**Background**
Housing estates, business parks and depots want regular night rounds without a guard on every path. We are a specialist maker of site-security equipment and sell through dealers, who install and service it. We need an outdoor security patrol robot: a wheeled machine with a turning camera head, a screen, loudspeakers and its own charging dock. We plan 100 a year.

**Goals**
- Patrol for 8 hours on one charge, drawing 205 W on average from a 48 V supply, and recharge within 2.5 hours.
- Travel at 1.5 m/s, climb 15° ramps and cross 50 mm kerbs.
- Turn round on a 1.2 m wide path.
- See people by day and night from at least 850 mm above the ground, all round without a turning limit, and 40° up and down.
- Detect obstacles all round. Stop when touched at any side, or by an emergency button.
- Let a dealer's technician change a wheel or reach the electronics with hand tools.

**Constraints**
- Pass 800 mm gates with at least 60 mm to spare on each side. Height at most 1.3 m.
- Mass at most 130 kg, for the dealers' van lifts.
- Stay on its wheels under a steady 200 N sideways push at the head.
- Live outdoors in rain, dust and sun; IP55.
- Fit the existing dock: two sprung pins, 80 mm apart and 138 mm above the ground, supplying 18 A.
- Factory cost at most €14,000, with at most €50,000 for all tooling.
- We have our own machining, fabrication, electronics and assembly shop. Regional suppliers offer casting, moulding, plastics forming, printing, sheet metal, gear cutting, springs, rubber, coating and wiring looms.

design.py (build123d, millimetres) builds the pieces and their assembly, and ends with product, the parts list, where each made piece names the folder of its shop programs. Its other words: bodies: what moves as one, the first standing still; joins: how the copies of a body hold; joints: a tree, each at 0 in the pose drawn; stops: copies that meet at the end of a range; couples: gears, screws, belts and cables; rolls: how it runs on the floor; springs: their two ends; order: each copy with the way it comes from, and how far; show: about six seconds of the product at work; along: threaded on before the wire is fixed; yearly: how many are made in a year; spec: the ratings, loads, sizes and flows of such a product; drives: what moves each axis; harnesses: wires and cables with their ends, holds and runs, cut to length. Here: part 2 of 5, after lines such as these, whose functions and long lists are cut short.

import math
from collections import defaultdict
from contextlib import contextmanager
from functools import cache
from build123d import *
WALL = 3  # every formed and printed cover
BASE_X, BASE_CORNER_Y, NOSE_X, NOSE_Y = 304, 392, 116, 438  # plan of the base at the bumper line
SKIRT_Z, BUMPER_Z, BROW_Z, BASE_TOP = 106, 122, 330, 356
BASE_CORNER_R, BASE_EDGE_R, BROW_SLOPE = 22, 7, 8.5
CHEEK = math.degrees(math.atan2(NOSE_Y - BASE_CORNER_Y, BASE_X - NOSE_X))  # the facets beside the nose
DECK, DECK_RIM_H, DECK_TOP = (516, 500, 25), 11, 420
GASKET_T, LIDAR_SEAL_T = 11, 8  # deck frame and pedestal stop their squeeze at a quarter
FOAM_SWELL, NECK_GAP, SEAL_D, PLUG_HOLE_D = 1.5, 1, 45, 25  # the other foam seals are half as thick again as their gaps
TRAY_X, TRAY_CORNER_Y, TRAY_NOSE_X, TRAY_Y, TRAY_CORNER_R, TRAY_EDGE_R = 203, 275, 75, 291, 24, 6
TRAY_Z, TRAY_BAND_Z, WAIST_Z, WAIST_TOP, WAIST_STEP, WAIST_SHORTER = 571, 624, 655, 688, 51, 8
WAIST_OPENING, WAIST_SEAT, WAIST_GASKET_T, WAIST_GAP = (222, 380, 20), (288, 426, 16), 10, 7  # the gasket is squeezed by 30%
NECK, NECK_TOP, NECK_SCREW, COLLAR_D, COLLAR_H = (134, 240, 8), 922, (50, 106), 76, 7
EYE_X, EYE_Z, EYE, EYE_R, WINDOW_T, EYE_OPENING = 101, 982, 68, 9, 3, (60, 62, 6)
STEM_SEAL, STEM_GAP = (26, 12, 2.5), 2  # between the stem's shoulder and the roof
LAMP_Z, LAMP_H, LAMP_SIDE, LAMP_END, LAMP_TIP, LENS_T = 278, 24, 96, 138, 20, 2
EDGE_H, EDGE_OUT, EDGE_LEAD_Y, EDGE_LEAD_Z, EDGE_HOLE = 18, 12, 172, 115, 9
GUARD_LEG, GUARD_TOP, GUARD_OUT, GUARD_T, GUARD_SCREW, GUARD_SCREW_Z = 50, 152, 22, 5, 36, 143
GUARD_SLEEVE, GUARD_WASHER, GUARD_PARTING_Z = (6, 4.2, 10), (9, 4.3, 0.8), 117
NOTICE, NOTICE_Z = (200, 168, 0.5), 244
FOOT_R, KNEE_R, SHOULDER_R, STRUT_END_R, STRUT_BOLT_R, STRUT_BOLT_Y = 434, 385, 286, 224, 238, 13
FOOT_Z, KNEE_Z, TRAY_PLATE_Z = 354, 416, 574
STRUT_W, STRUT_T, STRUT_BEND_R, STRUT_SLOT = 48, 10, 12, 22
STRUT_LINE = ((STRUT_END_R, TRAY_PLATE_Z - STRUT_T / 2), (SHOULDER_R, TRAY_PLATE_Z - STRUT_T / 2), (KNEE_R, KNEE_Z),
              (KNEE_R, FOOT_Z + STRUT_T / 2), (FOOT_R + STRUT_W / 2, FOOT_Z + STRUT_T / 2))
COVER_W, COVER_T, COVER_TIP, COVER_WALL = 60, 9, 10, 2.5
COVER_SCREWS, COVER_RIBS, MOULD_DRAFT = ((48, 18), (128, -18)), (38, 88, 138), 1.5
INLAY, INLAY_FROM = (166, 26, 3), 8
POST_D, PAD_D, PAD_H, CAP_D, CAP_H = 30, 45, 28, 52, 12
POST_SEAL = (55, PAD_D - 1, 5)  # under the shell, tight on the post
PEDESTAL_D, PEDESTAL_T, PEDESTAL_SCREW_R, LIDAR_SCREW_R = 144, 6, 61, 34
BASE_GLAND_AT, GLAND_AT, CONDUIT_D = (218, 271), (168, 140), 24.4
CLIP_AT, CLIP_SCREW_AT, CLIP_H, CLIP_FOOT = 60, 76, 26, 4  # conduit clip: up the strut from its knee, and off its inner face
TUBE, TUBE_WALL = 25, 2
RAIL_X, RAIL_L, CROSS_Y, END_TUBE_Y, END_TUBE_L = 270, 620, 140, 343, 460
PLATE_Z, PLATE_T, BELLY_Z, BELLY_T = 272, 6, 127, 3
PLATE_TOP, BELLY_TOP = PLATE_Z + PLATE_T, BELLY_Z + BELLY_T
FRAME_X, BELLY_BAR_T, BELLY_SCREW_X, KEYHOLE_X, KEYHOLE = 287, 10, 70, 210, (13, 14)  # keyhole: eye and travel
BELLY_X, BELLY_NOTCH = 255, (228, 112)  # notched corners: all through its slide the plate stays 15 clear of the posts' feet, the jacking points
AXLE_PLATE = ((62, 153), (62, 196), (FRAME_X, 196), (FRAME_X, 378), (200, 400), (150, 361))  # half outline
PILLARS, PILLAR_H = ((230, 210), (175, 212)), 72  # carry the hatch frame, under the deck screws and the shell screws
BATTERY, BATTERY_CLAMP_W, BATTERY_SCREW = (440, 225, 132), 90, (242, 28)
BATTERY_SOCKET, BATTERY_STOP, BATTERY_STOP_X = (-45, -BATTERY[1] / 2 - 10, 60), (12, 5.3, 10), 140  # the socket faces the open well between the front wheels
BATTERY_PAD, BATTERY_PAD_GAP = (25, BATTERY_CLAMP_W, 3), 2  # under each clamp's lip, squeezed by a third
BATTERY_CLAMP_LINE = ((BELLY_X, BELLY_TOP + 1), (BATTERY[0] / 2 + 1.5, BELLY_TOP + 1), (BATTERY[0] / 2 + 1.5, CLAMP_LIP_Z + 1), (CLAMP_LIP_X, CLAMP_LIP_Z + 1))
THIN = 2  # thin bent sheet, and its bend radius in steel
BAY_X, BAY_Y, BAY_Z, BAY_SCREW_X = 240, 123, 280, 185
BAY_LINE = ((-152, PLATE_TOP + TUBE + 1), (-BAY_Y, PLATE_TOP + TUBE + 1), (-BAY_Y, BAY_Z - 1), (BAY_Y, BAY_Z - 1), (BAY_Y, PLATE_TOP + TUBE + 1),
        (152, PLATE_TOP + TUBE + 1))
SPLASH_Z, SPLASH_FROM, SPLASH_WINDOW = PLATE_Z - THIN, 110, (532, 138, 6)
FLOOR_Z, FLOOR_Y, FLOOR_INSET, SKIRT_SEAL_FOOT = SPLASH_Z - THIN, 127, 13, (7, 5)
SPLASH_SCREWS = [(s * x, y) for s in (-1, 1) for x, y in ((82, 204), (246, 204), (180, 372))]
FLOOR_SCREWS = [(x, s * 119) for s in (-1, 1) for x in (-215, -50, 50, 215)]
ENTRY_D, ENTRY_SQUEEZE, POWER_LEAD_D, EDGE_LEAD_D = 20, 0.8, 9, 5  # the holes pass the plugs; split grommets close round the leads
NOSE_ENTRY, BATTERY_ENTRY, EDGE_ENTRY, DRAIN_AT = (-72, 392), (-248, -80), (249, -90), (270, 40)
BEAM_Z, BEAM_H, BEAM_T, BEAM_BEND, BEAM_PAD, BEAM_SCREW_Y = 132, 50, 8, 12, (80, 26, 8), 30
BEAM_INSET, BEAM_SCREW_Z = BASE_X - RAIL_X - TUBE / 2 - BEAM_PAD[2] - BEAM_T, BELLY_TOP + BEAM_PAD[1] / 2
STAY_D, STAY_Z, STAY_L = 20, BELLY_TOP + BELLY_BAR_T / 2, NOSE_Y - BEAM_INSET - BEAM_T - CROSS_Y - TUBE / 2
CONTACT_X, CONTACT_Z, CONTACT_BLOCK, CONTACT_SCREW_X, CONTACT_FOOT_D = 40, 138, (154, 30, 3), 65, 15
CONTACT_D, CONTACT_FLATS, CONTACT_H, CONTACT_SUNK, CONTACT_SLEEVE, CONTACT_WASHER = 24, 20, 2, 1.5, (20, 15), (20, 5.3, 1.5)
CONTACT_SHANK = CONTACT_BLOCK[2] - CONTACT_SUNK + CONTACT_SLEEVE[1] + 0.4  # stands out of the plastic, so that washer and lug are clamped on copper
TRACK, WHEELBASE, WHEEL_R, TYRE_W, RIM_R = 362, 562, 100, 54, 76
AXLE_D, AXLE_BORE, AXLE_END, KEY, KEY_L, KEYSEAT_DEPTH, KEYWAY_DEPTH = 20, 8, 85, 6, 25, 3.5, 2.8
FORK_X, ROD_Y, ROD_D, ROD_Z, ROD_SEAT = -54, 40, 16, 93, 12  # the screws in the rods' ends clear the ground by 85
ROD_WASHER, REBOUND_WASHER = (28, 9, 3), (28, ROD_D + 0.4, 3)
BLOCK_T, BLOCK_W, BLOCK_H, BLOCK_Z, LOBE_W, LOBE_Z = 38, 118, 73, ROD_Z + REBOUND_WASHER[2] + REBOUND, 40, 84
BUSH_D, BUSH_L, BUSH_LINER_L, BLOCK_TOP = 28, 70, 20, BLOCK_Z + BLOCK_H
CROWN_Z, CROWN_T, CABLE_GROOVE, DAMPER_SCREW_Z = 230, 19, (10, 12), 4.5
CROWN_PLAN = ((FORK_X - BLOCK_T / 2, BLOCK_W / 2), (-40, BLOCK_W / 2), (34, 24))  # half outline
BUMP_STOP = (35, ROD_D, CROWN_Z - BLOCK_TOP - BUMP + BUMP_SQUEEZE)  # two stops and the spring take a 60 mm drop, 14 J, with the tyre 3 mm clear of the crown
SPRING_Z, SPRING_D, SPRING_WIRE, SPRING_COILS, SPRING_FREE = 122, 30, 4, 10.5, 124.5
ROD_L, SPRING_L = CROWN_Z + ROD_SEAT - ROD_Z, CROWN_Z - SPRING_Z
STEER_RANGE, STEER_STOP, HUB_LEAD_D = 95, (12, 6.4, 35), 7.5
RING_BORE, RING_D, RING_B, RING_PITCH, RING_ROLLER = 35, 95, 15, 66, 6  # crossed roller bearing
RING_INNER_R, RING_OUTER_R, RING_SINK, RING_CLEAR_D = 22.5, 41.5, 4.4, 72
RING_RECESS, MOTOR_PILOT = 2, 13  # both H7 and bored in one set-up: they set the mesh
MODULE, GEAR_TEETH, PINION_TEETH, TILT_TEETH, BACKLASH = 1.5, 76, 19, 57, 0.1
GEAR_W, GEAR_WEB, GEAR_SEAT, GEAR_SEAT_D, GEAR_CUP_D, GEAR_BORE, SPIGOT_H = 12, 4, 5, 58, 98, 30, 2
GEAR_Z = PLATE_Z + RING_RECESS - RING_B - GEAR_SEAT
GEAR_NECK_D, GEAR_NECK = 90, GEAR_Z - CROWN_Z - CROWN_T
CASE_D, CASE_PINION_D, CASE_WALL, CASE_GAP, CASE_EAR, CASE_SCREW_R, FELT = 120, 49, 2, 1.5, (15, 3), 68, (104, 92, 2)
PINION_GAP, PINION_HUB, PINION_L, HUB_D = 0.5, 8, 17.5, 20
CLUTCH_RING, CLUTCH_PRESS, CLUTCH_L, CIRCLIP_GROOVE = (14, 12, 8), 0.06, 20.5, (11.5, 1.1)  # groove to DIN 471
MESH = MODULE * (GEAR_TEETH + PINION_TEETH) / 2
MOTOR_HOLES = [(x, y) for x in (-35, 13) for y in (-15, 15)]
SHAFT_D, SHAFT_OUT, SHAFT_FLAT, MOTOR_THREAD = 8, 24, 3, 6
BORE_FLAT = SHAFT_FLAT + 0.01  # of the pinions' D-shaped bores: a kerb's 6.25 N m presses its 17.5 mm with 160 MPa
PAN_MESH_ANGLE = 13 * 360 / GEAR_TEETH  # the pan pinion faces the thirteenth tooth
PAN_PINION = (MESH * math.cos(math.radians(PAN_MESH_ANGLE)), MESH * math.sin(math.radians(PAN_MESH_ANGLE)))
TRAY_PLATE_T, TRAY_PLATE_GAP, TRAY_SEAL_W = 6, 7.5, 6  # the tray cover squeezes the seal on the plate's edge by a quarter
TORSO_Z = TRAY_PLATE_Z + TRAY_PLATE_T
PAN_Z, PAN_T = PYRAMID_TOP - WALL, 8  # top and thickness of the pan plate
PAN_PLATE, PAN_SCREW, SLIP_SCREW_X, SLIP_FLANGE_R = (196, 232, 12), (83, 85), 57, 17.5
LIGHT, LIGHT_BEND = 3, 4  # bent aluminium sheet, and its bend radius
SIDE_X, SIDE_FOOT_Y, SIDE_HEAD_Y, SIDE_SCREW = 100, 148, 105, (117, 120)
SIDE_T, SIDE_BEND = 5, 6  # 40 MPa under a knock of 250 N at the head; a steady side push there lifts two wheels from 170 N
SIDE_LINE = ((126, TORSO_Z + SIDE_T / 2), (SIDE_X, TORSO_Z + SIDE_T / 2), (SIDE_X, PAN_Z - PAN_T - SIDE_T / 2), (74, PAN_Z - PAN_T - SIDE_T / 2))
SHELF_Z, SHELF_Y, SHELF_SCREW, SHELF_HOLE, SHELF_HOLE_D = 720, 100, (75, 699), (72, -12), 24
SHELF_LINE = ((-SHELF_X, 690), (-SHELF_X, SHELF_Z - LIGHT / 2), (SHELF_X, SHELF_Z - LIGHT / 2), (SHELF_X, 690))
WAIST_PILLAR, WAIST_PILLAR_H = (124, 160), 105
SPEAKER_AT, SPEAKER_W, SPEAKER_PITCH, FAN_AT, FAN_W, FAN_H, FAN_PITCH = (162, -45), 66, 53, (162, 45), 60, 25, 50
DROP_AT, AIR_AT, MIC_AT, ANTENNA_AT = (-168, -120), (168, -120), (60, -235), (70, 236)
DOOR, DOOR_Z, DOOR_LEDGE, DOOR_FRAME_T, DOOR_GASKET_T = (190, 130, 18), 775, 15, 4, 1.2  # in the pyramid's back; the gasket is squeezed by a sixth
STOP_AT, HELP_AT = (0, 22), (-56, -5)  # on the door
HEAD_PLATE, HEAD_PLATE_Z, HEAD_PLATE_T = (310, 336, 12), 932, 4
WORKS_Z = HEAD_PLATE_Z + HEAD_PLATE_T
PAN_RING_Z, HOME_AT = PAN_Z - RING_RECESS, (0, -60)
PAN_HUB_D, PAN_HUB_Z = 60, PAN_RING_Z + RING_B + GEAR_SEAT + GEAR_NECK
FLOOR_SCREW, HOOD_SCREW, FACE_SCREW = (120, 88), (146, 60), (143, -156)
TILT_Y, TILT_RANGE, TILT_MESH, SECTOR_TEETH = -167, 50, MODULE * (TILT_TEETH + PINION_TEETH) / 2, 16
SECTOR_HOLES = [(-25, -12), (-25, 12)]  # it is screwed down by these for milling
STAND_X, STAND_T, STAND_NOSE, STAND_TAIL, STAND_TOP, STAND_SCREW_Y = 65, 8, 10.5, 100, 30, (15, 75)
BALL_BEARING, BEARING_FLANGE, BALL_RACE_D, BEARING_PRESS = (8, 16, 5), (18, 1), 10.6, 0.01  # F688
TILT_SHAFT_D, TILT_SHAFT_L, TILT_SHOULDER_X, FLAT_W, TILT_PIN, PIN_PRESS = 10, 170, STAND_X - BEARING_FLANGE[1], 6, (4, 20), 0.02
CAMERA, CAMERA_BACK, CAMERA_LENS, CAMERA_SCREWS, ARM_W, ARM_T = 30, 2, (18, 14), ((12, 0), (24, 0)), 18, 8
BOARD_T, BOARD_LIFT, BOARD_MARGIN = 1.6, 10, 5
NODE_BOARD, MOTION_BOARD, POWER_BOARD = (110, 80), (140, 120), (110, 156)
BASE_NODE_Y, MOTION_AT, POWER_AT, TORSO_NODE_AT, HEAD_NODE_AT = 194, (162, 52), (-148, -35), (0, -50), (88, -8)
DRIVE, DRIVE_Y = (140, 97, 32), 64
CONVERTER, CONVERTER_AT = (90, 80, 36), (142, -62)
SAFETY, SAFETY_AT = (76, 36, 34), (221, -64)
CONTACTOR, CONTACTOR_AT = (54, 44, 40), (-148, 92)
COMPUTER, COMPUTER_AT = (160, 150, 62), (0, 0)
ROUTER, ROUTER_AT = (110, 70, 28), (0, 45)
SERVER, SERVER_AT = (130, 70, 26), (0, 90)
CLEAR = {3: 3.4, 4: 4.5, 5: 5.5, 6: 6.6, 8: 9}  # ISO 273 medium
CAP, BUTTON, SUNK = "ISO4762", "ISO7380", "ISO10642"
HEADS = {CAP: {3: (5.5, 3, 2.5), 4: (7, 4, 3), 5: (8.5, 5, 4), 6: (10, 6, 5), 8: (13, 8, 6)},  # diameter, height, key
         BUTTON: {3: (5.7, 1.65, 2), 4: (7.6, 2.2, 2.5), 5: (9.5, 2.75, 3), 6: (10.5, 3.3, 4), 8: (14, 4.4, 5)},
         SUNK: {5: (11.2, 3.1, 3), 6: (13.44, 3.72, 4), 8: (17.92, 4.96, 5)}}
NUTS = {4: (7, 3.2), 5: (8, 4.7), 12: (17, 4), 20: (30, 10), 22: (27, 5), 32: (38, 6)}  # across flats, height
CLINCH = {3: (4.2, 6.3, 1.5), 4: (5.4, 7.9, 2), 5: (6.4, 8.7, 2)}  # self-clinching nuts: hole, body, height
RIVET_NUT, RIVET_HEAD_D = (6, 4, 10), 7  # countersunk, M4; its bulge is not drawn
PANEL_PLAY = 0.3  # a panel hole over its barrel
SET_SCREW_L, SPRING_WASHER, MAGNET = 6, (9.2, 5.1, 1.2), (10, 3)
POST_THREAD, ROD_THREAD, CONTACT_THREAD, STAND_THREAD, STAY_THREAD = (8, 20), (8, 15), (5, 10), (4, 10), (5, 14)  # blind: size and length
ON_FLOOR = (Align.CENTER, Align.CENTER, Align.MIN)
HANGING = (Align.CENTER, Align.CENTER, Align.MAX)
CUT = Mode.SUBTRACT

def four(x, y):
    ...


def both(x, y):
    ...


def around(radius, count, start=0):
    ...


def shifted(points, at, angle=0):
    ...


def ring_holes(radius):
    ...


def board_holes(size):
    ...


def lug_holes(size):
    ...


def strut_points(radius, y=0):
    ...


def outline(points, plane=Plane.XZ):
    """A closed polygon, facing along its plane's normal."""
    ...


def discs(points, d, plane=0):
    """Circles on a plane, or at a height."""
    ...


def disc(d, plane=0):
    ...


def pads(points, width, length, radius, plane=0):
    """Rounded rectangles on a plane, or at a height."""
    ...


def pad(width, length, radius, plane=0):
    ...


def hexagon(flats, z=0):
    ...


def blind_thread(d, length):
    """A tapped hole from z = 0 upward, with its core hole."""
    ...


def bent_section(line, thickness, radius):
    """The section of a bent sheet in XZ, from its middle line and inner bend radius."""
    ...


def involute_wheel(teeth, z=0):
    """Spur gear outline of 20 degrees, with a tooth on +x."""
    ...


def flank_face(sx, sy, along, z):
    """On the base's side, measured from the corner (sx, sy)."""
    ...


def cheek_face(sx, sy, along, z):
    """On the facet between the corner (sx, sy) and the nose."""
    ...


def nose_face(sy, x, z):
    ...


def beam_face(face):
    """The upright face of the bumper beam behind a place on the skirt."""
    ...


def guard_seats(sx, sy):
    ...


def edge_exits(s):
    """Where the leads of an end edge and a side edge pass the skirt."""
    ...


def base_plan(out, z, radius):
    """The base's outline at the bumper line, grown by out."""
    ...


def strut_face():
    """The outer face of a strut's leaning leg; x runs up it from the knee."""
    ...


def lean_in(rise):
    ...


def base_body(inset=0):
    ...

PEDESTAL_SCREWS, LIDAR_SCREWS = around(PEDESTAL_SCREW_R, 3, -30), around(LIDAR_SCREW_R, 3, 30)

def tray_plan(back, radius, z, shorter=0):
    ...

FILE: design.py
def strut_cover_body(inset=0):
    """The cover's outside, or with an inset its hollow. The strut's face is z = 0, and x runs up the leg."""
    length = 260
    with BuildPart() as body:
        with BuildSketch(Plane.XY.offset(-STRUT_T)):
            with Locations((length / 2 - COVER_TIP, 0)):
                SlotOverall(length - 2 * inset, COVER_W - 2 * inset)
        extrude(amount=STRUT_T + COVER_T - inset, taper=MOULD_DRAFT)
        fillet(body.edges().group_by(Axis.Z)[-1], 5 - inset)
        with BuildSketch(Plane.XY.offset(COVER_T)):
            with Locations((INLAY_FROM + INLAY[0] / 2, 0)):
                SlotOverall(INLAY[0] + 0.8 + 2 * inset, INLAY[1] + 0.8 + 2 * inset)
        extrude(amount=-INLAY[2] - 1 - inset, taper=MOULD_DRAFT, mode=CUT)
        split(bisect_by=Plane(strut_face().location.inverse() * Pos(0, 0, TRAY_Z - 1)), keep=Keep.BOTTOM)
    return body.part


def make_strut_cover():
    with BuildPart() as cover:
        add(strut_cover_body())
        add(strut_cover_body(COVER_WALL), mode=CUT)
        extrude(pad(80, STRUT_W + 1.5, 1, -STRUT_T), STRUT_T, taper=MOULD_DRAFT, mode=CUT)  # the strut's knee comes out here
        extrude(pads([(x, 0) for x in COVER_RIBS], 1.5, COVER_W - 4, 0.5, COVER_T - 2), 2 - COVER_T, taper=1)
        extrude(discs(COVER_SCREWS, 7.4, COVER_T - 2), 2 - COVER_T, taper=MOULD_DRAFT)
        extrude(discs(COVER_SCREWS, 2.3), COVER_T - 2, mode=CUT)
        add(strut_cover_body(), mode=Mode.INTERSECT)
    return cover.part


def make_strut_inlay():
    with BuildPart() as inlay:
        with BuildSketch():
            SlotOverall(*INLAY[:2])
        extrude(amount=INLAY[2])
    return inlay.part


def guard_plan(out, z, leg=GUARD_LEG):
    """The front right corner of the base, grown by out, as far as a guard reaches."""
    flank, cheek = flank_face(1, -1, leg, z), cheek_face(1, -1, leg, z)
    a, b = (Vector(p.z_dir.X, p.z_dir.Y).normalized() for p in (flank, cheek))
    ends = [Vector(p.origin.X, p.origin.Y) for p in (flank, cheek)]
    corner = Vector(BASE_X, -BASE_CORNER_Y) + (a + b) * ((out - lean_in(z - BUMPER_Z)) / (1 + a.dot(b)))
    with BuildSketch(Plane.XY.offset(z)) as sketch:
        Polygon(ends[1] - b * leg / 10, ends[1] + b * out, corner, ends[0] + a * out, ends[0] - a * leg / 10, align=None)
        fillet(sketch.vertices().sort_by_distance(corner)[0], BASE_CORNER_R + out)
    return sketch.sketch


def guard_body():
    low = BUMPER_Z - EDGE_H
    rows = ((GUARD_OUT - 6, low), (GUARD_OUT - 2, low + 4), (GUARD_OUT - 0.5, low + 9), (GUARD_OUT, GUARD_PARTING_Z), (GUARD_OUT - 0.5, low + 17),
            (GUARD_OUT - 4, low + 23), (GUARD_T, low + 31), (GUARD_T, GUARD_TOP - 2), (GUARD_T - 2, GUARD_TOP))
    with BuildPart() as body:
        loft([guard_plan(*row) for row in rows], ruled=True)
    return body.part


@cache
def make_right_guard():
    """A rubber hood, held by its upper flange only: its nose lies on the safety edge, which runs round the corner beneath it."""
    hollow = ((EDGE_OUT + 0.5, BUMPER_Z - EDGE_H - 1), (EDGE_OUT, BUMPER_Z - 8), (EDGE_OUT - 1, BUMPER_Z + 4), (-1, BUMPER_Z + 11))
    with BuildPart() as guard:
        add(guard_body())
        loft([guard_plan(*row, GUARD_LEG + 2) for row in hollow], ruled=True, mode=CUT)
        add(base_body(), mode=CUT)
        for seat in guard_seats(1, -1):
            extrude(disc(GUARD_SLEEVE[0] - 0.2, beam_face(seat)), 3 * GUARD_T, mode=CUT)
    return guard.part


def make_left_guard():
    with BuildPart() as guard:
        add(mirror(make_right_guard(), Plane.YZ, mode=Mode.PRIVATE))
    return guard.part


def lens_plane(sx, sy):
    """A lens's own frame: y along the axis of the base's rounded corner, x square to the side."""
    flank, cheek = flank_face(sx, sy, 0, LAMP_Z), cheek_face(sx, sy, 0, LAMP_Z)
    axis = flank.z_dir.cross(cheek.z_dir).normalized() * sx * sy
    centre = Vector(sx * BASE_X, sy * BASE_CORNER_Y, BUMPER_Z) - (flank.z_dir + cheek.z_dir) * (BASE_CORNER_R / (1 + flank.z_dir.dot(cheek.z_dir)))
    return Plane(centre + axis * ((LAMP_Z - centre.Z) / axis.Z), flank.z_dir, flank.z_dir.cross(axis))


def corner_line(hand, x, side, end):
    """Middle line of a strip round the base's corner at the radius x, with its two legs."""
    turn = math.radians(flank_face(1, -1, 0, LAMP_Z).z_dir.get_angle(cheek_face(1, -1, 0, LAMP_Z).z_dir))
    z = x * math.tan(turn / 2)
    return (x, hand * (z - side)), (x, hand * z), (x - end * math.sin(turn), hand * (z + end * math.cos(turn)))


def lens_line(hand):
    return corner_line(hand, BASE_CORNER_R + LENS_T / 2, LAMP_SIDE, LAMP_END)


@cache
def make_right_lens():
    _, corner, tip = (Vector(x, 0, z) for x, z in lens_line(1))
    way = (tip - corner).normalized()
    with BuildPart() as lens:
        extrude(bent_section(lens_line(1), LENS_T, BASE_CORNER_R), LAMP_H / 2, both=True)
        extrude(outline([(0, 2 - LAMP_H / 2), (0, LAMP_H / 2), (-LAMP_TIP, LAMP_H / 2)], Plane(tip, way, way.cross(Vector(0, 1, 0)))), LENS_T, both=True,
                mode=CUT)
    return lens.part


def make_left_lens():
    with BuildPart() as lens:
        add(mirror(make_right_lens(), Plane.XY, mode=Mode.PRIVATE))
    return lens.part


def make_notice():
    with BuildPart() as notice:
        extrude(pad(*NOTICE[:2], 3), NOTICE[2])
    return notice.part


def contact_plan(play=0, z=0):
    with BuildSketch(Plane.XY.offset(z)) as plan:
        Circle(CONTACT_D / 2 + play)
        Rectangle(2 * CONTACT_D, CONTACT_FLATS + 2 * play, mode=Mode.INTERSECT)
    return plan.sketch


def make_contact_block():
    """Its feet stand on the bumper beam and its sleeves pass through it; the pockets keep the contacts from turning"""
    contacts, screws = both(CONTACT_X, 0), both(CONTACT_SCREW_X, 0)
    with BuildPart() as block:
        extrude(pad(*CONTACT_BLOCK[:2], 8), CONTACT_BLOCK[2])
        chamfer(block.edges().group_by(Axis.Z)[-1], 1)
        extrude(discs(contacts, CONTACT_SLEEVE[0]), -CONTACT_SLEEVE[1])
        extrude(discs(screws, CONTACT_FOOT_D), -BEAM_INSET)
        for x, y in contacts:
            extrude(Pos(x, y) * contact_plan(PANEL_PLAY, CONTACT_BLOCK[2]), -CONTACT_SUNK, mode=CUT)
        with Locations(*contacts):
            Hole(6 + PANEL_PLAY)
        with Locations(*[(x, y, CONTACT_BLOCK[2]) for x, y in screws]):
            CounterBoreHole(CLEAR[5] / 2, 5.25, CONTACT_BLOCK[2])
    return block.part


# ---------------------------------------------------------------- Struts and lidar mount

def make_strut():
    with BuildPart() as strut:
        extrude(bent_section(STRUT_LINE, STRUT_T, STRUT_BEND_R), STRUT_W / 2, both=True)
        ends = strut.edges().filter_by(Axis.Z).group_by(Axis.X)
        fillet(ends[-1], STRUT_W / 2 - 1)
        fillet(strut.edges().filter_by(Axis.Z).group_by(Axis.X)[0], 5)
        # A slot leaves two rails; it ends one thickness short of the knee's bend
        extrude(pads([(KNEE_R, 0)], 2 * (FOOT_R - PAD_D / 2 - KNEE_R), STRUT_SLOT, 6, FOOT_Z), STRUT_T, mode=CUT)
        extrude(pads([(0, FOOT_Z)], STRUT_SLOT, 2 * (KNEE_Z - 16 - FOOT_Z), 6, Plane.YZ.offset(KNEE_R)), STRUT_BEND_R + STRUT_T / 2, both=True, mode=CUT)
        extrude(discs([(FOOT_R, 0)], CLEAR[8], FOOT_Z), STRUT_T, mode=CUT)
        extrude(discs([(STRUT_BOLT_R, s * STRUT_BOLT_Y) for s in (-1, 1)], 6, TRAY_PLATE_Z), -STRUT_T, mode=CUT)
        extrude(discs(COVER_SCREWS, CLEAR[3], strut_face()), -STRUT_T, mode=CUT)
        extrude(discs([(CLIP_SCREW_AT, 0)], 4, strut_face()), -STRUT_T, mode=CUT)  # one strut serves front and rear
    return strut.part


def make_foot_post():
    height = FOOT_Z - PLATE_TOP
    with BuildPart() as post:
        revolve(outline([(0, 0), (POST_D / 2, 0), (POST_D / 2, height - PAD_H - 8), (PAD_D / 2, height - PAD_H), (PAD_D / 2, height), (0, height)]))
        rims = post.edges().filter_by(GeomType.CIRCLE).sort_by(Axis.Z)
        chamfer([rims[0], rims[-1]], 0.5)
        with Locations(Location(), Pos(0, 0, height) * Rot(180, 0, 0)):
            add(blind_thread(*POST_THREAD), mode=CUT)
    return post.part


def make_foot_cap():
    with BuildPart() as cap:
        extrude(disc(CAP_D), CAP_H)
        chamfer(cap.edges().group_by(Axis.Z)[-1], 3)
        with Locations((0, 0, CAP_H)):
            CounterBoreHole(CLEAR[8] / 2, 9, 5)
    return cap.part


def make_lidar_pedestal():
    with BuildPart() as pedestal:
        extrude(disc(PEDESTAL_D), PEDESTAL_T)
        Hole(SEAL_D / 2 + 1)
        with Locations(*PEDESTAL_SCREWS, *LIDAR_SCREWS):
            Hole(CLEAR[4] / 2)
    return pedestal.part


# ---------------------------------------------------------------- Service door and seals

def inset_outline(size, inset):
    return size[0] - 2 * inset, size[1] - 2 * inset, size[2] - inset


DOOR_SCREWS = [(x * (DOOR[0] - DOOR_LEDGE) / 2, y) for x, y in four(1, 30)] + [(x, y * (DOOR[1] - DOOR_LEDGE) / 2) for x, y in four(45, 1)]
GASKETS = {"deck": (inset_outline(DECK, 4), inset_outline(DECK, 16)), "neck": (NECK, inset_outline(NECK, 5)),
           "waist": (WAIST_SEAT, inset_outline(WAIST_SEAT, 10)), "door": (inset_outline(DOOR, 0.5), inset_outline(DOOR, DOOR_LEDGE))}  # outer and inner outline


def flat_frame(outer, inner, thickness, screws=(), d=CLEAR[4]):
    with BuildPart() as frame:
        extrude(pad(*outer), thickness)
        extrude(pad(*inner), thickness, mode=CUT)
        if screws:
            extrude(discs(screws, d), thickness, mode=CUT)
    return frame.part


def make_service_door():
    with BuildPart() as door:
        extrude(pad(*inset_outline(DOOR, 1)), THIN)
        extrude(discs(DOOR_SCREWS, CLEAR[4]), THIN, mode=CUT)
        extrude(discs([STOP_AT, HELP_AT], 22 + PANEL_PLAY), THIN, mode=CUT)  # IEC 60947-5-1
    return door.part


def make_door_frame():
    return flat_frame(inset_outline(DOOR, -12), inset_outline(DOOR, DOOR_LEDGE), DOOR_FRAME_T, DOOR_SCREWS, 4)


def make_door_gasket():
    return flat_frame(*GASKETS["door"], DOOR_GASKET_T, DOOR_SCREWS)


def make_deck_gasket():
    """A hollow profile, so soft that 2.5 of its 3 mm of squeeze stay midway between the screws; the hollow is not drawn"""
    with BuildPart() as seal:
        add(flat_frame(*GASKETS["deck"], GASKET_T))
        fillet(seal.edges().group_by(Axis.Z)[0], 3)
    return seal.part


def make_waist_gasket():
    return flat_frame(*GASKETS["waist"], WAIST_GASKET_T)


def make_tray_seal():
    """Its round back leads the tray cover on; the hollow is not drawn"""
    back = TRAY_PLATE_GAP - TRAY_SEAL_W
    with BuildPart() as seal:
        extrude(tray_plan(back, TRAY_CORNER_R - back, 0), TRAY_PLATE_T)
        fillet(seal.edges().filter_by(Plane.XY), 2)
        extrude(tray_plan(TRAY_PLATE_GAP, TRAY_CORNER_R - TRAY_PLATE_GAP, 0), TRAY_PLATE_T, mode=CUT)
    return seal.part


def make_neck_gasket():
    return flat_frame(*GASKETS["neck"], FOAM_SWELL * NECK_GAP)


def make_lidar_seal():
    return sleeve(SEAL_D, PLUG_HOLE_D, LIDAR_SEAL_T)


def make_post_seal():
    return sleeve(*POST_SEAL)


def make_stem_seal():
    return sleeve(*STEM_SEAL)


def make_screen_seal():
    return sleeve(SEAL_D, PLUG_HOLE_D, FOAM_SWELL * WALL)


# ---------------------------------------------------------------- Welded frame

def frame_tube(length, nuts=()):
    """Square tube along x, with holes for rivet nuts in its top wall."""
    with BuildPart() as tube:
        extrude(pad(TUBE, TUBE, 2 * TUBE_WALL, Plane.YZ), length / 2, both=True)
        extrude(pad(TUBE - 2 * TUBE_WALL, TUBE - 2 * TUBE_WALL, TUBE_WALL, Plane.YZ), length / 2, both=True, mode=CUT)
        if nuts:
            with Locations(*[(x, y, TUBE / 2) for x, y in nuts]):
                CounterSinkHole(RIVET_NUT[0] / 2, RIVET_HEAD_D / 2, TUBE / 2, 90)
    return tube.part


def make_side_rail():
    return frame_tube(RAIL_L)


def make_cross_tube():
    return frame_tube(2 * RAIL_X - TUBE, both(BAY_SCREW_X, 0))


def make_belly_bar():
    with BuildPart() as bar:
        Box(2 * RAIL_X - TUBE, TUBE, BELLY_BAR_T)
        with Locations(*both(BELLY_SCREW_X, 0), *both(KEYHOLE_X, 0)):
            Hole(3)
        extrude(disc(CLEAR[5], Plane.XZ), TUBE, both=True, mode=CUT)  # for the bumper stay
    return bar.part


def make_end_tube():
    return frame_tube(END_TUBE_L)


def make_frame_post():
    return frame_tube(PLATE_TOP - BELLY_TOP)


def slewing_holes(centre, pinion, motor_angle):
    """Points and diameters that a plate needs for one bearing and its gear motor."""
    return [([centre], RING_CLEAR_D), (shifted(ring_holes(RING_OUTER_R), centre), 4), (shifted(MOTOR_HOLES, pinion, motor_angle), CLEAR[4])]


STEER_AXES, STEER_PINIONS = both(TRACK / 2, WHEELBASE / 2), both(TRACK / 2 - MESH, WHEELBASE / 2)
CASE_SCREWS = around(CASE_SCREW_R, 3)
STEER_STOPS = [shifted([(FORK_X + 4, s * (BLOCK_W + STEER_STOP[0]) / 2)], (0, 0), -s * STEER_RANGE)[0] for s in (-1, 1)]  # the crown's sides meet them


def axle_plate_blank():
    holes = [(shifted(board_holes(NODE_BOARD), (0, BASE_NODE_Y)), 3), *((both(*at), 6) for at in PILLARS), (SPLASH_SCREWS, 4),
             ([(x, abs(y)) for x, y in strut_points(FOOT_R)], CLEAR[8])]  # one plate serves front and rear
    for centre, pinion, turn in zip(STEER_AXES, STEER_PINIONS, (0, 180)):
        holes += [*slewing_holes(centre, pinion, 90), (shifted(CASE_SCREWS, centre, turn), 4), (shifted(STEER_STOPS, centre, turn), 6)]
    with BuildPart() as plate:
        extrude(outline([*AXLE_PLATE, *[(-x, y) for x, y in AXLE_PLATE[::-1]]], Plane.XY), PLATE_T)
        fillet(plate.edges().filter_by(Axis.Z), 8)
        for points, d in holes:
            extrude(discs(points, d), PLATE_T, mode=CUT)
    return plate.part


def make_axle_plate():
    with BuildPart() as plate:
        add(axle_plate_blank())
        extrude(discs(STEER_AXES, RING_D), RING_RECESS, mode=CUT)
        extrude(discs(STEER_PINIONS, MOTOR_PILOT), PLATE_T, mode=CUT)
    return plate.part


BATTERY_STOPS = four(BATTERY_STOP_X, BATTERY[1] / 2 + BATTERY_STOP[0] / 2 + 0.5)  # these take the braking load
BELLY_SCREWS, KEYHOLES = four(BELLY_SCREW_X, CROSS_Y), four(KEYHOLE_X, CROSS_Y)


def make_belly_plate():
    """Carries the battery. It hangs in its keyholes on four slackened screws until it is pushed sideways."""
    eye, travel = KEYHOLE
    with BuildPart() as plate:
        with BuildSketch() as plan:
            Rectangle(2 * BELLY_X, 2 * BELLY_NOTCH[1])
            Rectangle(2 * BELLY_NOTCH[0], 2 * CROSS_Y + TUBE - 2)
            fillet(plan.vertices(), 5)
        extrude(amount=BELLY_T)
        for points, d in ((BELLY_SCREWS, CLEAR[6] + 1), (shifted(KEYHOLES, (-travel, 0)), eye), (four(*BATTERY_SCREW) + BATTERY_STOPS, CLINCH[5][0]),
                          (four(240, 80), 10)):  # the last are drains
            extrude(discs(points, d), BELLY_T, mode=CUT)
        with BuildSketch(), Locations(*shifted(KEYHOLES, (-travel / 2, 0))):
            SlotCenterToCenter(travel, CLEAR[6])
        extrude(amount=BELLY_T, mode=CUT)
    return plate.part


def make_splash_guard():
    """The floor over a pair of wheels; the axle plate shuts its window."""
    with BuildPart() as guard:
        extrude(base_plan(-FLOOR_INSET, 0, 12), THIN)
        split(bisect_by=Plane.XZ.offset(-SPLASH_FROM), keep=Keep.BOTTOM)
        extrude(pads(both(RAIL_X, CROSS_Y - TUBE), TUBE + 1, 3 * TUBE + 1, 2 * TUBE_WALL), THIN, mode=CUT)  # round the posts
        extrude(pads([(0, WHEELBASE / 2)], *SPLASH_WINDOW), THIN, mode=CUT)
        for points, d in ((SPLASH_SCREWS, CLEAR[4]), (FLOOR_SCREWS[4:], CLINCH[4][0]), ([NOSE_ENTRY], ENTRY_D), ([(x, abs(y)) for x, y in strut_points(FOOT_R)], 18)):
            extrude(discs(points, d), THIN, mode=CUT)
    return guard.part


def make_bay_floor():
    with BuildPart() as floor:
        extrude(pad(2 * (BASE_X - FLOOR_INSET), 2 * FLOOR_Y, 2), THIN)
        for points, d in ((FLOOR_SCREWS, CLEAR[4] + 0.5), ([BATTERY_ENTRY, EDGE_ENTRY, *both(*DRAIN_AT)], ENTRY_D)):
            extrude(discs(points, d), THIN, mode=CUT)
    return floor.part


def make_skirt_seal():
    """A lip profile under the floor's rim; the shell bends the lip down as it is lowered."""
    width, height = SKIRT_SEAL_FOOT
    tip_z, foot_z = SPLASH_Z - 14, SPLASH_Z - height
    tip = WALL + lean_in(tip_z - BUMPER_Z) - 0.4
    outside = ((tip, tip_z), (FLOOR_INSET - 1, SPLASH_Z - 2), (FLOOR_INSET - 1, SPLASH_Z))
    under_lip = ((tip + 2, tip_z), (FLOOR_INSET - 0.5, foot_z))
    with BuildPart() as seal:
        for rows, mode in ((outside, Mode.ADD), (under_lip, CUT)):
            loft([base_plan(-inset, z, BASE_CORNER_R + lean_in(tip_z - BUMPER_Z) - inset) for inset, z in rows], ruled=True, mode=mode)
        extrude(base_plan(-FLOOR_INSET - width, foot_z, 5), height, mode=CUT)
        with Locations((0, 0, FLOOR_Z)):
            Box(2 * (BASE_X - FLOOR_INSET), 2 * FLOOR_Y, THIN, align=ON_FLOOR, mode=CUT)
    return seal.part


def beam_line():
    """Middle line of the front bumper beam, whose z points ahead."""
    inset, cheek = BEAM_INSET + BEAM_T / 2, math.radians(CHEEK)
    half = [(BASE_X - inset, 2), (BASE_X - inset, BASE_CORNER_Y - inset * math.tan(math.pi / 4 - cheek / 2)), (NOSE_X - inset * math.tan(cheek / 2), NOSE_Y - inset)]
    return [*half, *[(-x, z) for x, z in half[::-1]]]


BEAM_AT = Pos(0, 0, BEAM_Z) * Rot(90, 0, 0)


def beam_seats(sx, sy):
    return [beam_face(flank_face(sx, sy, BASE_CORNER_Y - CROSS_Y + s * BEAM_SCREW_Y, BEAM_SCREW_Z)) for s in (-1, 1)]


def beam_holes():
    """Plane, diameter and countersink; one beam serves front and rear, and 4 and 5 are tapped."""
    holes = [(beam_face(nose_face(-1, 0, STAY_Z)), CLEAR[5], HEADS[SUNK][5][0])] + [(beam_face(plane), EDGE_HOLE, 0) for plane in edge_exits(-1)]
    for s in (-1, 1):
        holes += [(seat, CLEAR[6], HEADS[SUNK][6][0]) for seat in beam_seats(s, -1)] + [(beam_face(seat), 4, 0) for seat in guard_seats(s, -1)]
        holes += [(beam_face(nose_face(-1, s * x, CONTACT_Z)), d, 0) for x, d in ((CONTACT_X, CONTACT_SLEEVE[0] + 1), (CONTACT_SCREW_X, 5))]
    return [(Plane(BEAM_AT.inverse() * plane.location), d, sink) for plane, d, sink in holes]


def beam_blank():
    with BuildPart() as beam:
        extrude(bent_section(beam_line(), BEAM_T, BEAM_BEND), BEAM_H / 2, both=True)
    return beam.part


def make_bumper_beam():
    with BuildPart() as beam:
        add(beam_blank())
        for plane, d, sink in beam_holes():
            with Locations(plane.location):
                if sink:
                    CounterSinkHole(d / 2, sink / 2, BEAM_T + 1, 90)
                else:
                    Hole(d / 2, BEAM_T + 1)
    return beam.part


def make_bumper_pad():
    with BuildPart() as plate:
        extrude(pad(*BEAM_PAD[:2], 4), BEAM_PAD[2])
        extrude(discs(both(BEAM_SCREW_Y, 0), 6), BEAM_PAD[2], mode=CUT)
    return plate.part


def make_bumper_stay():
    """Leads a push on the nose into the belly bar."""
    with BuildPart() as stay:
        extrude(disc(STAY_D), STAY_L)
        with Locations(Location(), Pos(0, 0, STAY_L) * Rot(180, 0, 0)):
            add(blind_thread(*STAY_THREAD), mode=CUT)
    return stay.part


def make_battery_clamp():
    with BuildPart() as clamp:
        extrude(bent_section(BATTERY_CLAMP_LINE, THIN, THIN), BATTERY_CLAMP_W / 2, both=True)
        extrude(discs(four(*BATTERY_SCREW)[::2], CLEAR[5], BELLY_TOP), THIN, mode=CUT)
    return clamp.part


def make_battery_pad():
    with BuildPart() as strip:
        Box(*BATTERY_PAD, align=HANGING)
    return strip.part


BAY_NUTS = {4: [p for size, at in ((DRIVE, (0, DRIVE_Y)), (DRIVE, (0, -DRIVE_Y)), (CONVERTER, CONVERTER_AT), (CONTACTOR, CONTACTOR_AT))
                for p in shifted(lug_holes(size), at)] + shifted(lug_holes(SAFETY), SAFETY_AT, 90),
            3: shifted(board_holes(MOTION_BOARD), MOTION_AT) + shifted(board_holes(POWER_BOARD), POWER_AT)}

def make_electronics_tray():
    with BuildPart() as tray:  # its x runs fore and aft
        extrude(bent_section(BAY_LINE, THIN, THIN), BAY_X, both=True)
        for points, d in ((four(BAY_SCREW_X, CROSS_Y), 5.5), *((points, CLINCH[d][0]) for d, points in BAY_NUTS.items())):
            extrude(discs(shifted(points, (0, 0), -90), d, BAY_Z - THIN), 2 * TUBE, mode=CUT)
    return tray.part


# ---------------------------------------------------------------- Fork

RODS = [(FORK_X, -ROD_Y), (FORK_X, ROD_Y)]


def crown_plan():
    with BuildSketch() as plan:
        add(outline([*CROWN_PLAN, *[(x, -y) for x, y in CROWN_PLAN[::-1]]], Plane.XY))
        fillet(plan.vertices(), 14)
    return plan.sketch


def make_crown():
    with BuildPart() as crown:
        extrude(crown_plan(), CROWN_T)
        extrude(discs(RODS, ROD_D), ROD_SEAT, mode=CUT)
        extrude(discs(ring_holes(RING_INNER_R), 8), RING_SINK, mode=CUT)
        extrude(discs(ring_holes(RING_INNER_R), CLEAR[4]), CROWN_T, mode=CUT)
        extrude(disc(RING_BORE, CROWN_T), -CABLE_GROOVE[1], mode=CUT)  # pilot of the cup gear; the leads turn up here
        with Locations((FORK_X, 0, CROWN_T)):
            Box(-2 * FORK_X, *CABLE_GROOVE, align=HANGING, mode=CUT)
        with Locations(*[(x, y, CROWN_T) for x, y in RODS]):
            CounterSinkHole(CLEAR[8] / 2, HEADS[SUNK][8][0] / 2, counter_sink_angle=90)
        with Locations((FORK_X, 0, CROWN_T)):  # the damper's screw lies under the groove
            CounterBoreHole(CLEAR[4] / 2, 4, CROWN_T - DAMPER_SCREW_Z)
    return crown.part


def block_plan():
    return pad(BLOCK_T, BLOCK_W, 14)


def make_axle_block():
    """The bushes stand above the axle, which lies in a lobe between the rods; the spring stands in a drained pocket over it."""
    axle, seat = Plane.YZ.shift_origin((0, 0, WHEEL_R - BLOCK_Z)), SPRING_Z - BLOCK_Z
    rods = [(0, y) for _, y in RODS]
    with BuildPart() as block:
        extrude(block_plan(), BLOCK_H)
        extrude(discs(rods, BUSH_D), BUSH_L, mode=CUT)
        chamfer([e for e in block.edges().group_by(Axis.Z)[0] if e.is_closed], 0.5)
        Box(BLOCK_T, LOBE_W, BLOCK_Z - LOBE_Z, align=HANGING)
        extrude(discs(rods, ROD_D + 1), BLOCK_H, mode=CUT)
        extrude(disc(SPRING_D + 2, seat), BLOCK_H, mode=CUT)
        extrude(disc(6, seat), WHEEL_R - SPRING_Z, mode=CUT)  # M6 for the damper
        extrude(discs([(0, seat + 3)], 8, Plane.YZ), BLOCK_T, both=True, mode=CUT)
        extrude(disc(AXLE_D, axle), BLOCK_T, both=True, mode=CUT)
        with Locations((0, AXLE_D / 2, axle.origin.Z)):  # keyway to DIN 6885
            Box(BLOCK_T, 2 * KEYWAY_DEPTH, KEY, mode=CUT)
    return block.part


def make_guide_rod():
    with BuildPart() as rod:
        extrude(disc(ROD_D - 0.02), ROD_L)
        chamfer(rod.edges().filter_by(GeomType.CIRCLE), 0.8)
        with Locations(Location(), Pos(0, 0, ROD_L) * Rot(180, 0, 0)):
            add(blind_thread(*ROD_THREAD), mode=CUT)
    return rod.part


def sleeve(outer, bore, length):
    with BuildPart() as tube:
        extrude(disc(outer), length)
        Hole(bore / 2)
    return tube.part


def make_suspension_spring():
    return sleeve(SPRING_D, SPRING_D - 2 * SPRING_WIRE, SPRING_L)


def make_bump_stop():
    return sleeve(*BUMP_STOP)


def make_rebound_washer():
    return sleeve(*REBOUND_WASHER)


# ---------------------------------------------------------------- Gears

def make_cup_gear():
    bore, pilot = GEAR_BORE / 2, RING_BORE / 2 - 0.02
    low, top = -GEAR_NECK - SPIGOT_H, GEAR_SEAT + SPIGOT_H
    with BuildPart() as gear:
        extrude(involute_wheel(GEAR_TEETH), GEAR_W)
        extrude(disc(GEAR_CUP_D, GEAR_WEB), GEAR_W, mode=CUT)
        extrude(disc(GEAR_SEAT_D), GEAR_SEAT)  # touches the inner ring only
        extrude(disc(GEAR_NECK_D), -GEAR_NECK)
        revolve(outline([(0, low), (pilot - 0.5, low), (pilot, low + 0.5), (pilot, top - 0.5), (pilot - 0.5, top), (0, top)]))
        Hole(bore)
        with Locations(*ring_holes(RING_INNER_R)):
            Hole(CLEAR[4] / 2)
    return gear.part


def make_gear_case():
    """Shuts a steering bearing, gear and pinion in their grease; only the gear's neck comes out, downward, past a felt ring. Its rim is z = 0."""
    depth = PLATE_Z - GEAR_Z + CASE_GAP
    with BuildPart() as case:
        extrude(discs(CASE_SCREWS, CASE_EAR[0]), -CASE_EAR[1])
        for wall, mode in ((CASE_WALL, Mode.ADD), (0, CUT)):
            extrude(disc(CASE_D + 2 * wall), -depth - wall, mode=mode)
            extrude(discs([(-MESH, 0)], CASE_PINION_D + 2 * wall), -depth - wall, mode=mode)
        Hole(GEAR_NECK_D / 2 + 1)
        extrude(discs(CASE_SCREWS, CLEAR[4]), -CASE_EAR[1], mode=CUT)
    return case.part


def make_felt_ring():
    return sleeve(*FELT)


def motor_bore():
    with BuildSketch() as bore:
        Circle(SHAFT_D / 2)
        split(bisect_by=Plane.YZ.offset(-BORE_FLAT))
    return bore.sketch


def make_pinion():
    """The flat of its bore takes the torque. The set screw stands opposite and draws flat onto flat, so that there is no play to hammer."""
    with BuildPart() as gear:
        extrude(disc(HUB_D), PINION_HUB)
        extrude(involute_wheel(PINION_TEETH, PINION_HUB), PINION_L - PINION_HUB)
        extrude(motor_bore(), PINION_L, mode=CUT)
        extrude(discs([(0, PINION_HUB / 2)], 4, Plane.YZ), HUB_D, mode=CUT)
    return gear.part


def make_clutch_hub():
    groove_d, groove_w = CIRCLIP_GROOVE
    with BuildPart() as hub:
        extrude(disc(CLUTCH_RING[1]), CLUTCH_L)
        chamfer(hub.edges().group_by(Axis.Z)[-1], 0.5)
        extrude(disc(HUB_D), PINION_HUB)
        with Locations((0, 0, PINION_L)):
            add(sleeve(HUB_D, groove_d, groove_w), mode=CUT)
        Hole(SHAFT_D / 2)
        extrude(discs([(0, PINION_HUB / 2)], 4, Plane.YZ), HUB_D, mode=CUT)
    return hub.part


def make_slip_pinion():
    with BuildPart() as gear:
        extrude(involute_wheel(PINION_TEETH), PINION_L - PINION_HUB)
        Hole(CLUTCH_RING[0] / 2)
        chamfer([e for e in gear.edges().group_by(Axis.Z)[0] if e.is_closed], 0.5)
    return gear.part


def sector_plan():
    """What stays of the tilt gear: a wedge toward -x, whose sides pass the hub and leave through two tooth gaps."""
    half, root_r, nose_r = math.pi * SECTOR_TEETH / TILT_TEETH, MODULE * (TILT_TEETH / 2 - 1.25), HUB_D / 2 + 0.3
    side = half - math.asin(nose_r / root_r)
    apex, reach = nose_r / math.sin(side), root_r + 10
    with BuildSketch() as plan:
        Polygon((apex, 0), *[(-reach, s * (reach + apex) * math.tan(side)) for s in (1, -1)], align=None)
        fillet(plan.vertices(), nose_r)
    return plan.sketch


def make_tilt_gear():
    with BuildPart() as gear:
        extrude(involute_wheel(TILT_TEETH, PINION_HUB), PINION_L - PINION_HUB)
        extrude(sector_plan(), PINION_L, mode=Mode.INTERSECT)
        extrude(disc(HUB_D), PINION_HUB)
        Hole(TILT_SHAFT_D / 2)
        extrude(discs(SECTOR_HOLES, CLEAR[5]), PINION_L, mode=CUT)
        extrude(discs([(0, PINION_HUB / 2)], 4, Plane.YZ), HUB_D, mode=CUT)
    return gear.part


# ---------------------------------------------------------------- Torso frame

def make_tray_plate():
    speakers, fans = both(*SPEAKER_AT), both(*FAN_AT)
    holes = [(strut_points(STRUT_BOLT_R, STRUT_BOLT_Y) + strut_points(STRUT_BOLT_R, -STRUT_BOLT_Y), CLEAR[6]), (four(*WAIST_PILLAR), 6),
             (four(*SIDE_SCREW) + shifted(lug_holes(COMPUTER), COMPUTER_AT), 4),
             ([p for at in fans for p in shifted(four(FAN_PITCH / 2, FAN_PITCH / 2), at)], 4),
             ([p for at in speakers for p in shifted(four(SPEAKER_PITCH / 2, SPEAKER_PITCH / 2), at)], 3),
             (both(*GLAND_AT), 32 + PANEL_PLAY), ([DROP_AT, AIR_AT], 22 + PANEL_PLAY), ([MIC_AT], 12 + PANEL_PLAY)]
    with BuildPart() as plate:
        extrude(tray_plan(TRAY_PLATE_GAP, TRAY_CORNER_R - TRAY_PLATE_GAP, 0), TRAY_PLATE_T)
        for points, d in holes:
            extrude(discs(points, d), TRAY_PLATE_T, mode=CUT)
        with BuildSketch():  # downward grilles of speakers and fans
            for y, length in ((-18, 34), (-6, 50), (6, 50), (18, 34)):
                with Locations(*shifted(speakers + fans, (0, y))):
                    SlotOverall(length, 6)
        extrude(amount=TRAY_PLATE_T, mode=CUT)
    return plate.part


def make_torso_side():
    low, high = TORSO_Z + 30, PAN_Z - 40
    with BuildPart() as side:
        extrude(bent_section(SIDE_LINE, SIDE_T, SIDE_BEND), SIDE_FOOT_Y, both=True)
        for s in (-1, 1):
            extrude(outline([(s * SIDE_FOOT_Y, low), (s * SIDE_HEAD_Y, high), (s * SIDE_HEAD_Y, PAN_Z), (s * SIDE_FOOT_Y, PAN_Z)], Plane.YZ), 2 * SIDE_X,
                    mode=CUT)
        extrude(pads([(0, 645)], 220, 64, 20, Plane.YZ), 2 * SIDE_X, mode=CUT)  # windows for air and cables
        extrude(pads([(0, 785)], 150, 80, 20, Plane.YZ), 2 * SIDE_X, mode=CUT)
        extrude(discs(both(*SHELF_SCREW), CLEAR[4], Plane.YZ), 2 * SIDE_X, mode=CUT)
        extrude(discs(four(*SIDE_SCREW)[::2] + four(*PAN_SCREW)[::2], CLEAR[4], TORSO_Z), PAN_Z - TORSO_Z, mode=CUT)
    return side.part


SHELF_NUTS = {4: shifted(lug_holes(ROUTER), ROUTER_AT), 3: shifted(board_holes(NODE_BOARD), TORSO_NODE_AT)}


def make_shelf():
    with BuildPart() as shelf:
        extrude(bent_section(SHELF_LINE, LIGHT, LIGHT_BEND), SHELF_Y, both=True)
        extrude(discs(both(*SHELF_SCREW), CLINCH[4][0], Plane.YZ), SIDE_X, both=True, mode=CUT)
        for d, points in SHELF_NUTS.items():
            extrude(discs(points, CLINCH[d][0], SHELF_Z), -LIGHT, mode=CUT)
        extrude(discs(both(*SHELF_HOLE), SHELF_HOLE_D, SHELF_Z), -LIGHT, mode=CUT)  # for the leads
    return shelf.part


def pan_plate_blank():
    with BuildPart() as plate:
        extrude(pad(*PAN_PLATE), PAN_T)
        for points, d in [*slewing_holes((0, 0), PAN_PINION, PAN_MESH_ANGLE - 90), (four(*PAN_SCREW) + four(*NECK_SCREW) + both(SLIP_SCREW_X, 0), 4)]:
            extrude(discs(points, d), PAN_T, mode=CUT)
    return plate.part


def make_pan_plate():
    with BuildPart() as plate:
        add(pan_plate_blank())
        extrude(disc(RING_D, PAN_T), -RING_RECESS, mode=CUT)
        extrude(discs([PAN_PINION], MOTOR_PILOT), PAN_T, mode=CUT)
    return plate.part


def make_slip_ring_bridge():
    with BuildPart() as bridge:
        extrude(pad(2 * SLIP_SCREW_X + 18, 50, 6), LIGHT)
        for points, d in (([(0, 0)], 22.5), (around(SLIP_FLANGE_R, 3), 3), (both(SLIP_SCREW_X, 0), CLEAR[4])):
            extrude(discs(points, d), LIGHT, mode=CUT)
    return bridge.part


# ---------------------------------------------------------------- Head works

def make_pan_hub():
    with BuildPart() as hub:
        extrude(disc(PAN_HUB_D), HEAD_PLATE_Z - PAN_HUB_Z)
        Hole(RING_BORE / 2)
        chamfer(hub.edges().filter_by(GeomType.CIRCLE), 0.5)
        with Locations(*ring_holes(RING_INNER_R)):
            Hole(CLEAR[4] / 2)
    return hub.part


STAND_SCREWS = [p for y in STAND_SCREW_Y for p in both(STAND_X + STAND_T / 2, TILT_Y + y)]


def make_head_plate():
    with BuildPart() as plate:
        extrude(pad(*HEAD_PLATE), HEAD_PLATE_T)
        for points, d in (([(0, 0)], GEAR_BORE), (ring_holes(RING_INNER_R) + four(*HOOD_SCREW) + STAND_SCREWS, CLEAR[4]), ([HOME_AT], 12 + PANEL_PLAY),
                          (four(*FLOOR_SCREW) + both(*FACE_SCREW) + shifted(lug_holes(SERVER), SERVER_AT), 4),
                          (shifted(board_holes(NODE_BOARD), HEAD_NODE_AT, 90), 3)):
            extrude(discs(points, d), HEAD_PLATE_T, mode=CUT)
    return plate.part


STAND_FEET = [(y, WORKS_Z - EYE_Z, STAND_T / 2) for y in STAND_SCREW_Y]
TILT_STOPS = [shifted([(20, s * (ARM_W + TILT_PIN[0]) / 2)], (0, 0), s * TILT_RANGE)[0] for s in (-1, 1)]  # a camera arm's sides meet them
STAND_BORES = [((0, 0), BALL_BEARING[1] - BEARING_PRESS), ((TILT_MESH, 0), MOTOR_PILOT), *((p, TILT_PIN[0] - PIN_PRESS) for p in TILT_STOPS)]


def stand_blank():
    with BuildPart() as stand:
        extrude(outline([(-STAND_NOSE, WORKS_Z - EYE_Z), (STAND_TAIL, WORKS_Z - EYE_Z), (STAND_TAIL, STAND_TOP), (-STAND_NOSE, STAND_TOP)], Plane.XY), STAND_T)
        fillet(stand.edges().filter_by(Axis.Z), 6)
        extrude(discs(shifted(MOTOR_HOLES, (TILT_MESH, 0), 180), CLEAR[4]), STAND_T, mode=CUT)
    return stand.part


def make_tilt_stand():
    """Bearing seat and motor pilot lie in one plate, and set the mesh; its x runs to the rear."""
    with BuildPart() as stand:
        add(stand_blank())
        for centre, d in STAND_BORES:
            extrude(discs([centre], d), STAND_T, mode=CUT)
        with Locations(*[Pos(*foot) * Rot(-90, 0, 0) for foot in STAND_FEET]):
            add(blind_thread(*STAND_THREAD), mode=CUT)
    return stand.part


TILT_GEAR_X = PINION_GAP + PINION_HUB + PINION_L - STAND_X
ARM_X = EYE_X - CAMERA / 2 - ARM_T
TILT_FLATS = [(TILT_GEAR_X - PINION_HUB / 2, TILT_SHAFT_D / 2 - 1), *both(ARM_X + ARM_T / 2, SHAFT_FLAT)]  # place and height


def make_tilt_shaft():
    with BuildPart() as shaft:
        extrude(disc(BALL_BEARING[0] - 0.02, Plane.YZ), TILT_SHAFT_L / 2, both=True)
        chamfer(shaft.edges().filter_by(GeomType.CIRCLE), 0.5)
        extrude(disc(TILT_SHAFT_D - 0.02, Plane.YZ), TILT_SHOULDER_X, both=True)
        with Locations(*[(x, 0, z) for x, z in TILT_FLATS]):
            Box(FLAT_W, TILT_SHAFT_D, 2, align=ON_FLOOR, mode=CUT)
    return shaft.part


def arm_blank():
    with BuildPart() as arm:
        with BuildSketch(), Locations((CAMERA_SCREWS[1][0] / 2, 0)):
            SlotCenterToCenter(CAMERA_SCREWS[1][0], ARM_W)
        extrude(amount=ARM_T)
        extrude(discs(CAMERA_SCREWS, CLEAR[3]), ARM_T, mode=CUT)
    return arm.part


def make_camera_arm():
    with BuildPart() as arm:
        add(arm_blank())
        Hole(BALL_BEARING[0] / 2)
        extrude(discs([(0, ARM_T / 2)], 4, Plane.YZ), -ARM_W, mode=CUT)  # set screw on the shaft's flat
    return arm.part


def make_charge_contact():
    with BuildPart() as contact:
        extrude(disc(CONTACT_D), CONTACT_H)
        chamfer(contact.edges().group_by(Axis.Z)[-1], 0.5)
        Box(2 * CONTACT_D, CONTACT_FLATS, 2 * CONTACT_H, mode=Mode.INTERSECT)
        extrude(disc(12), -CONTACT_SHANK)
        with Locations((0, 0, -CONTACT_SHANK)):
            add(blind_thread(*CONTACT_THREAD), mode=CUT)
    return contact.part


# ---------------------------------------------------------------- Circuit boards

def bare_board(size):
    with BuildPart() as board:
        Box(*size, BOARD_T, align=ON_FLOOR)
        extrude(discs(board_holes(size), 3.2), BOARD_T, mode=CUT)
    return board.part


def make_node_board():
    return bare_board(NODE_BOARD)


def make_motion_board():
    return bare_board(MOTION_BOARD)


def make_power_board():
    return bare_board(POWER_BOARD)


# ---------------------------------------------------------------- Standard parts

def make_screw(standard, d, length):
    across, height, key = HEADS[standard][d]
    r, tip = across / 2, 0.12 * d
    head, top = {CAP: ([(d / 2, 0), (r, 0), (r, 0.9 * height), (r - 0.1 * height, height)], height),
                 BUTTON: ([(d / 2, 0), (r, 0), (r, 0.15 * height), (0.85 * r, 0.55 * height), (0.62 * key, height)], height),
                 SUNK: ([(d / 2, -height), (r, 0)], 0)}[standard]
    with BuildPart() as screw:
        revolve(outline([(0, -length), (d / 2 - tip, -length), (d / 2, tip - length), *head, (0, top)]))
        extrude(hexagon(key, top), -0.55 * height, mode=CUT)
    return screw.part


def make_set_screw():
    with BuildPart() as screw:
        extrude(disc(4), -SET_SCREW_L)
        chamfer(screw.edges().group_by(Axis.Z)[0], 0.5)
        extrude(hexagon(2), -2, mode=CUT)
    return screw.part


def make_nut(d):
    with BuildPart() as nut:
        extrude(hexagon(NUTS[d][0]), NUTS[d][1])
        Hole(d / 2)
    return nut.part


def make_lock_nut():
    with BuildPart() as nut:
        add(make_nut(4))
        extrude(disc(6.6), 5)
        chamfer(nut.edges().group_by(Axis.Z)[-1], 0.5)
        Hole(2)
    return nut.part


def make_clinch_nut(d):
    shank, body, height = CLINCH[d]
    with BuildPart() as nut:
        extrude(disc(body), height)
        extrude(disc(shank), -0.9)
        Hole(d / 2)
    return nut.part


def make_rivet_nut():
    shank, bore, length = RIVET_NUT
    with BuildPart() as nut:
        revolve(outline([(bore / 2, 0), (shank / 2, 0), (shank / 2, length - (RIVET_HEAD_D - shank) / 2), (RIVET_HEAD_D / 2, length), (bore / 2, length)]))
    return nut.part


def make_circlip():
    with BuildPart() as clip:
        extrude(disc(15.4), 1)
        extrude(pads([(0, 6.5)], 8, 5, 1.5), 1)
        Hole(CIRCLIP_GROOVE[0] / 2)
        extrude(pads([(0, 7)], 1.2, 6, 0.1), 1, mode=CUT)
        extrude(discs(both(2.3, 7.2), 1.7), 1, mode=CUT)
    return clip.part


def make_tolerance_ring():
    """Its waves stand over the gap between hub and pinion; they are not drawn"""
    outer, bore, length = CLUTCH_RING
    return sleeve(outer + CLUTCH_PRESS, bore - CLUTCH_PRESS, length)


def make_pin(d, length):
    with BuildPart() as pin:
        extrude(disc(d), length)
        chamfer(pin.edges().filter_by(GeomType.CIRCLE), 0.3)
    return pin.part


def make_hole_plug():
    with BuildPart() as plug:
        extrude(disc(13), 1.5)
        extrude(disc(CLEAR[8]), -PLATE_T)
        chamfer(plug.edges().group_by(Axis.Z)[0], 0.8)
    return plug.part


def entry_grommet(bore):
    """Pushed into a hole of the floor from below."""
    with BuildPart() as grommet:
        extrude(disc(ENTRY_D + 5), 3)
        extrude(disc(ENTRY_D + 2 * ENTRY_SQUEEZE), -THIN - 3)
        chamfer(grommet.edges().group_by(Axis.Z)[0], 1)
        Hole(bore / 2)
    return grommet.part


def make_breather():
    with BuildPart() as vent:
        add(entry_grommet(10))
        extrude(disc(ENTRY_D, 3), 4)
        chamfer(vent.edges().group_by(Axis.Z)[-1], 1)
    return vent.part


def make_drain_valve():
    """Its stem is notched down to the floor; the slit of its bill is not drawn"""
    with BuildPart() as valve:
        add(entry_grommet(10))
        loft([pad(14, 14, 3, 3), pad(14, 2, 0.8, 15)])
        extrude(pad(2 * ENTRY_D, 5, 1, -THIN), -3, mode=CUT)
    return valve.part


def make_tapping_screw():
    with BuildPart() as screw:
        revolve(outline([(0, -16), (0.3, -16), (1.45, -13.7), (1.45, 0), (2.75, 0), (2.75, 1.4), (1.8, 2.4), (0, 2.4)]))
        for angle in (0, 90):
            with Locations(Pos(0, 0, 2.4) * Rot(0, 0, angle)):
                Box(3, 0.7, 1.3, align=HANGING, mode=CUT)
    return screw.part


def make_standoff(d, flats, height, stud):
    with BuildPart() as standoff:
        extrude(hexagon(flats), height)
        extrude(disc(d), -stud)
        extrude(disc(d, height), -2 * d, mode=CUT)
    return standoff.part


def make_parallel_key():
    with BuildPart() as key:
        with BuildSketch(Plane.XZ.offset(KEYSEAT_DEPTH - AXLE_D / 2)):
            with Locations((0, FORK_X)):
                SlotOverall(KEY_L, KEY, rotation=90)
        extrude(amount=-KEY)
    return key.part


def make_linear_bush():
    """A plain bush: the liners at its two ends take the moment of the overhung wheel."""
    with BuildPart() as bush:
        extrude(disc(BUSH_D - 0.03), BUSH_L)
        chamfer(bush.edges().filter_by(GeomType.CIRCLE), 0.5)
        Hole(ROD_D / 2 + 0.02)
        extrude(disc(ROD_D + 2, BUSH_LINER_L), BUSH_L - 2 * BUSH_LINER_L, mode=CUT)  # grease room
    return bush.part


def make_outer_ring():
    p, h, c = RING_PITCH / 2 + 0.25, RING_ROLLER / math.sqrt(2), RING_B / 2
    with BuildPart() as ring:
        revolve(outline([(p, 0), (RING_D / 2 - 0.01, 0), (RING_D / 2 - 0.01, RING_B), (p, RING_B), (p, c + h), (p + h, c), (p, c - h)]))
        with Locations(*[(x, y, RING_B) for x, y in ring_holes(RING_OUTER_R)]):
            CounterBoreHole(CLEAR[4] / 2, 4, RING_SINK)
    return ring.part
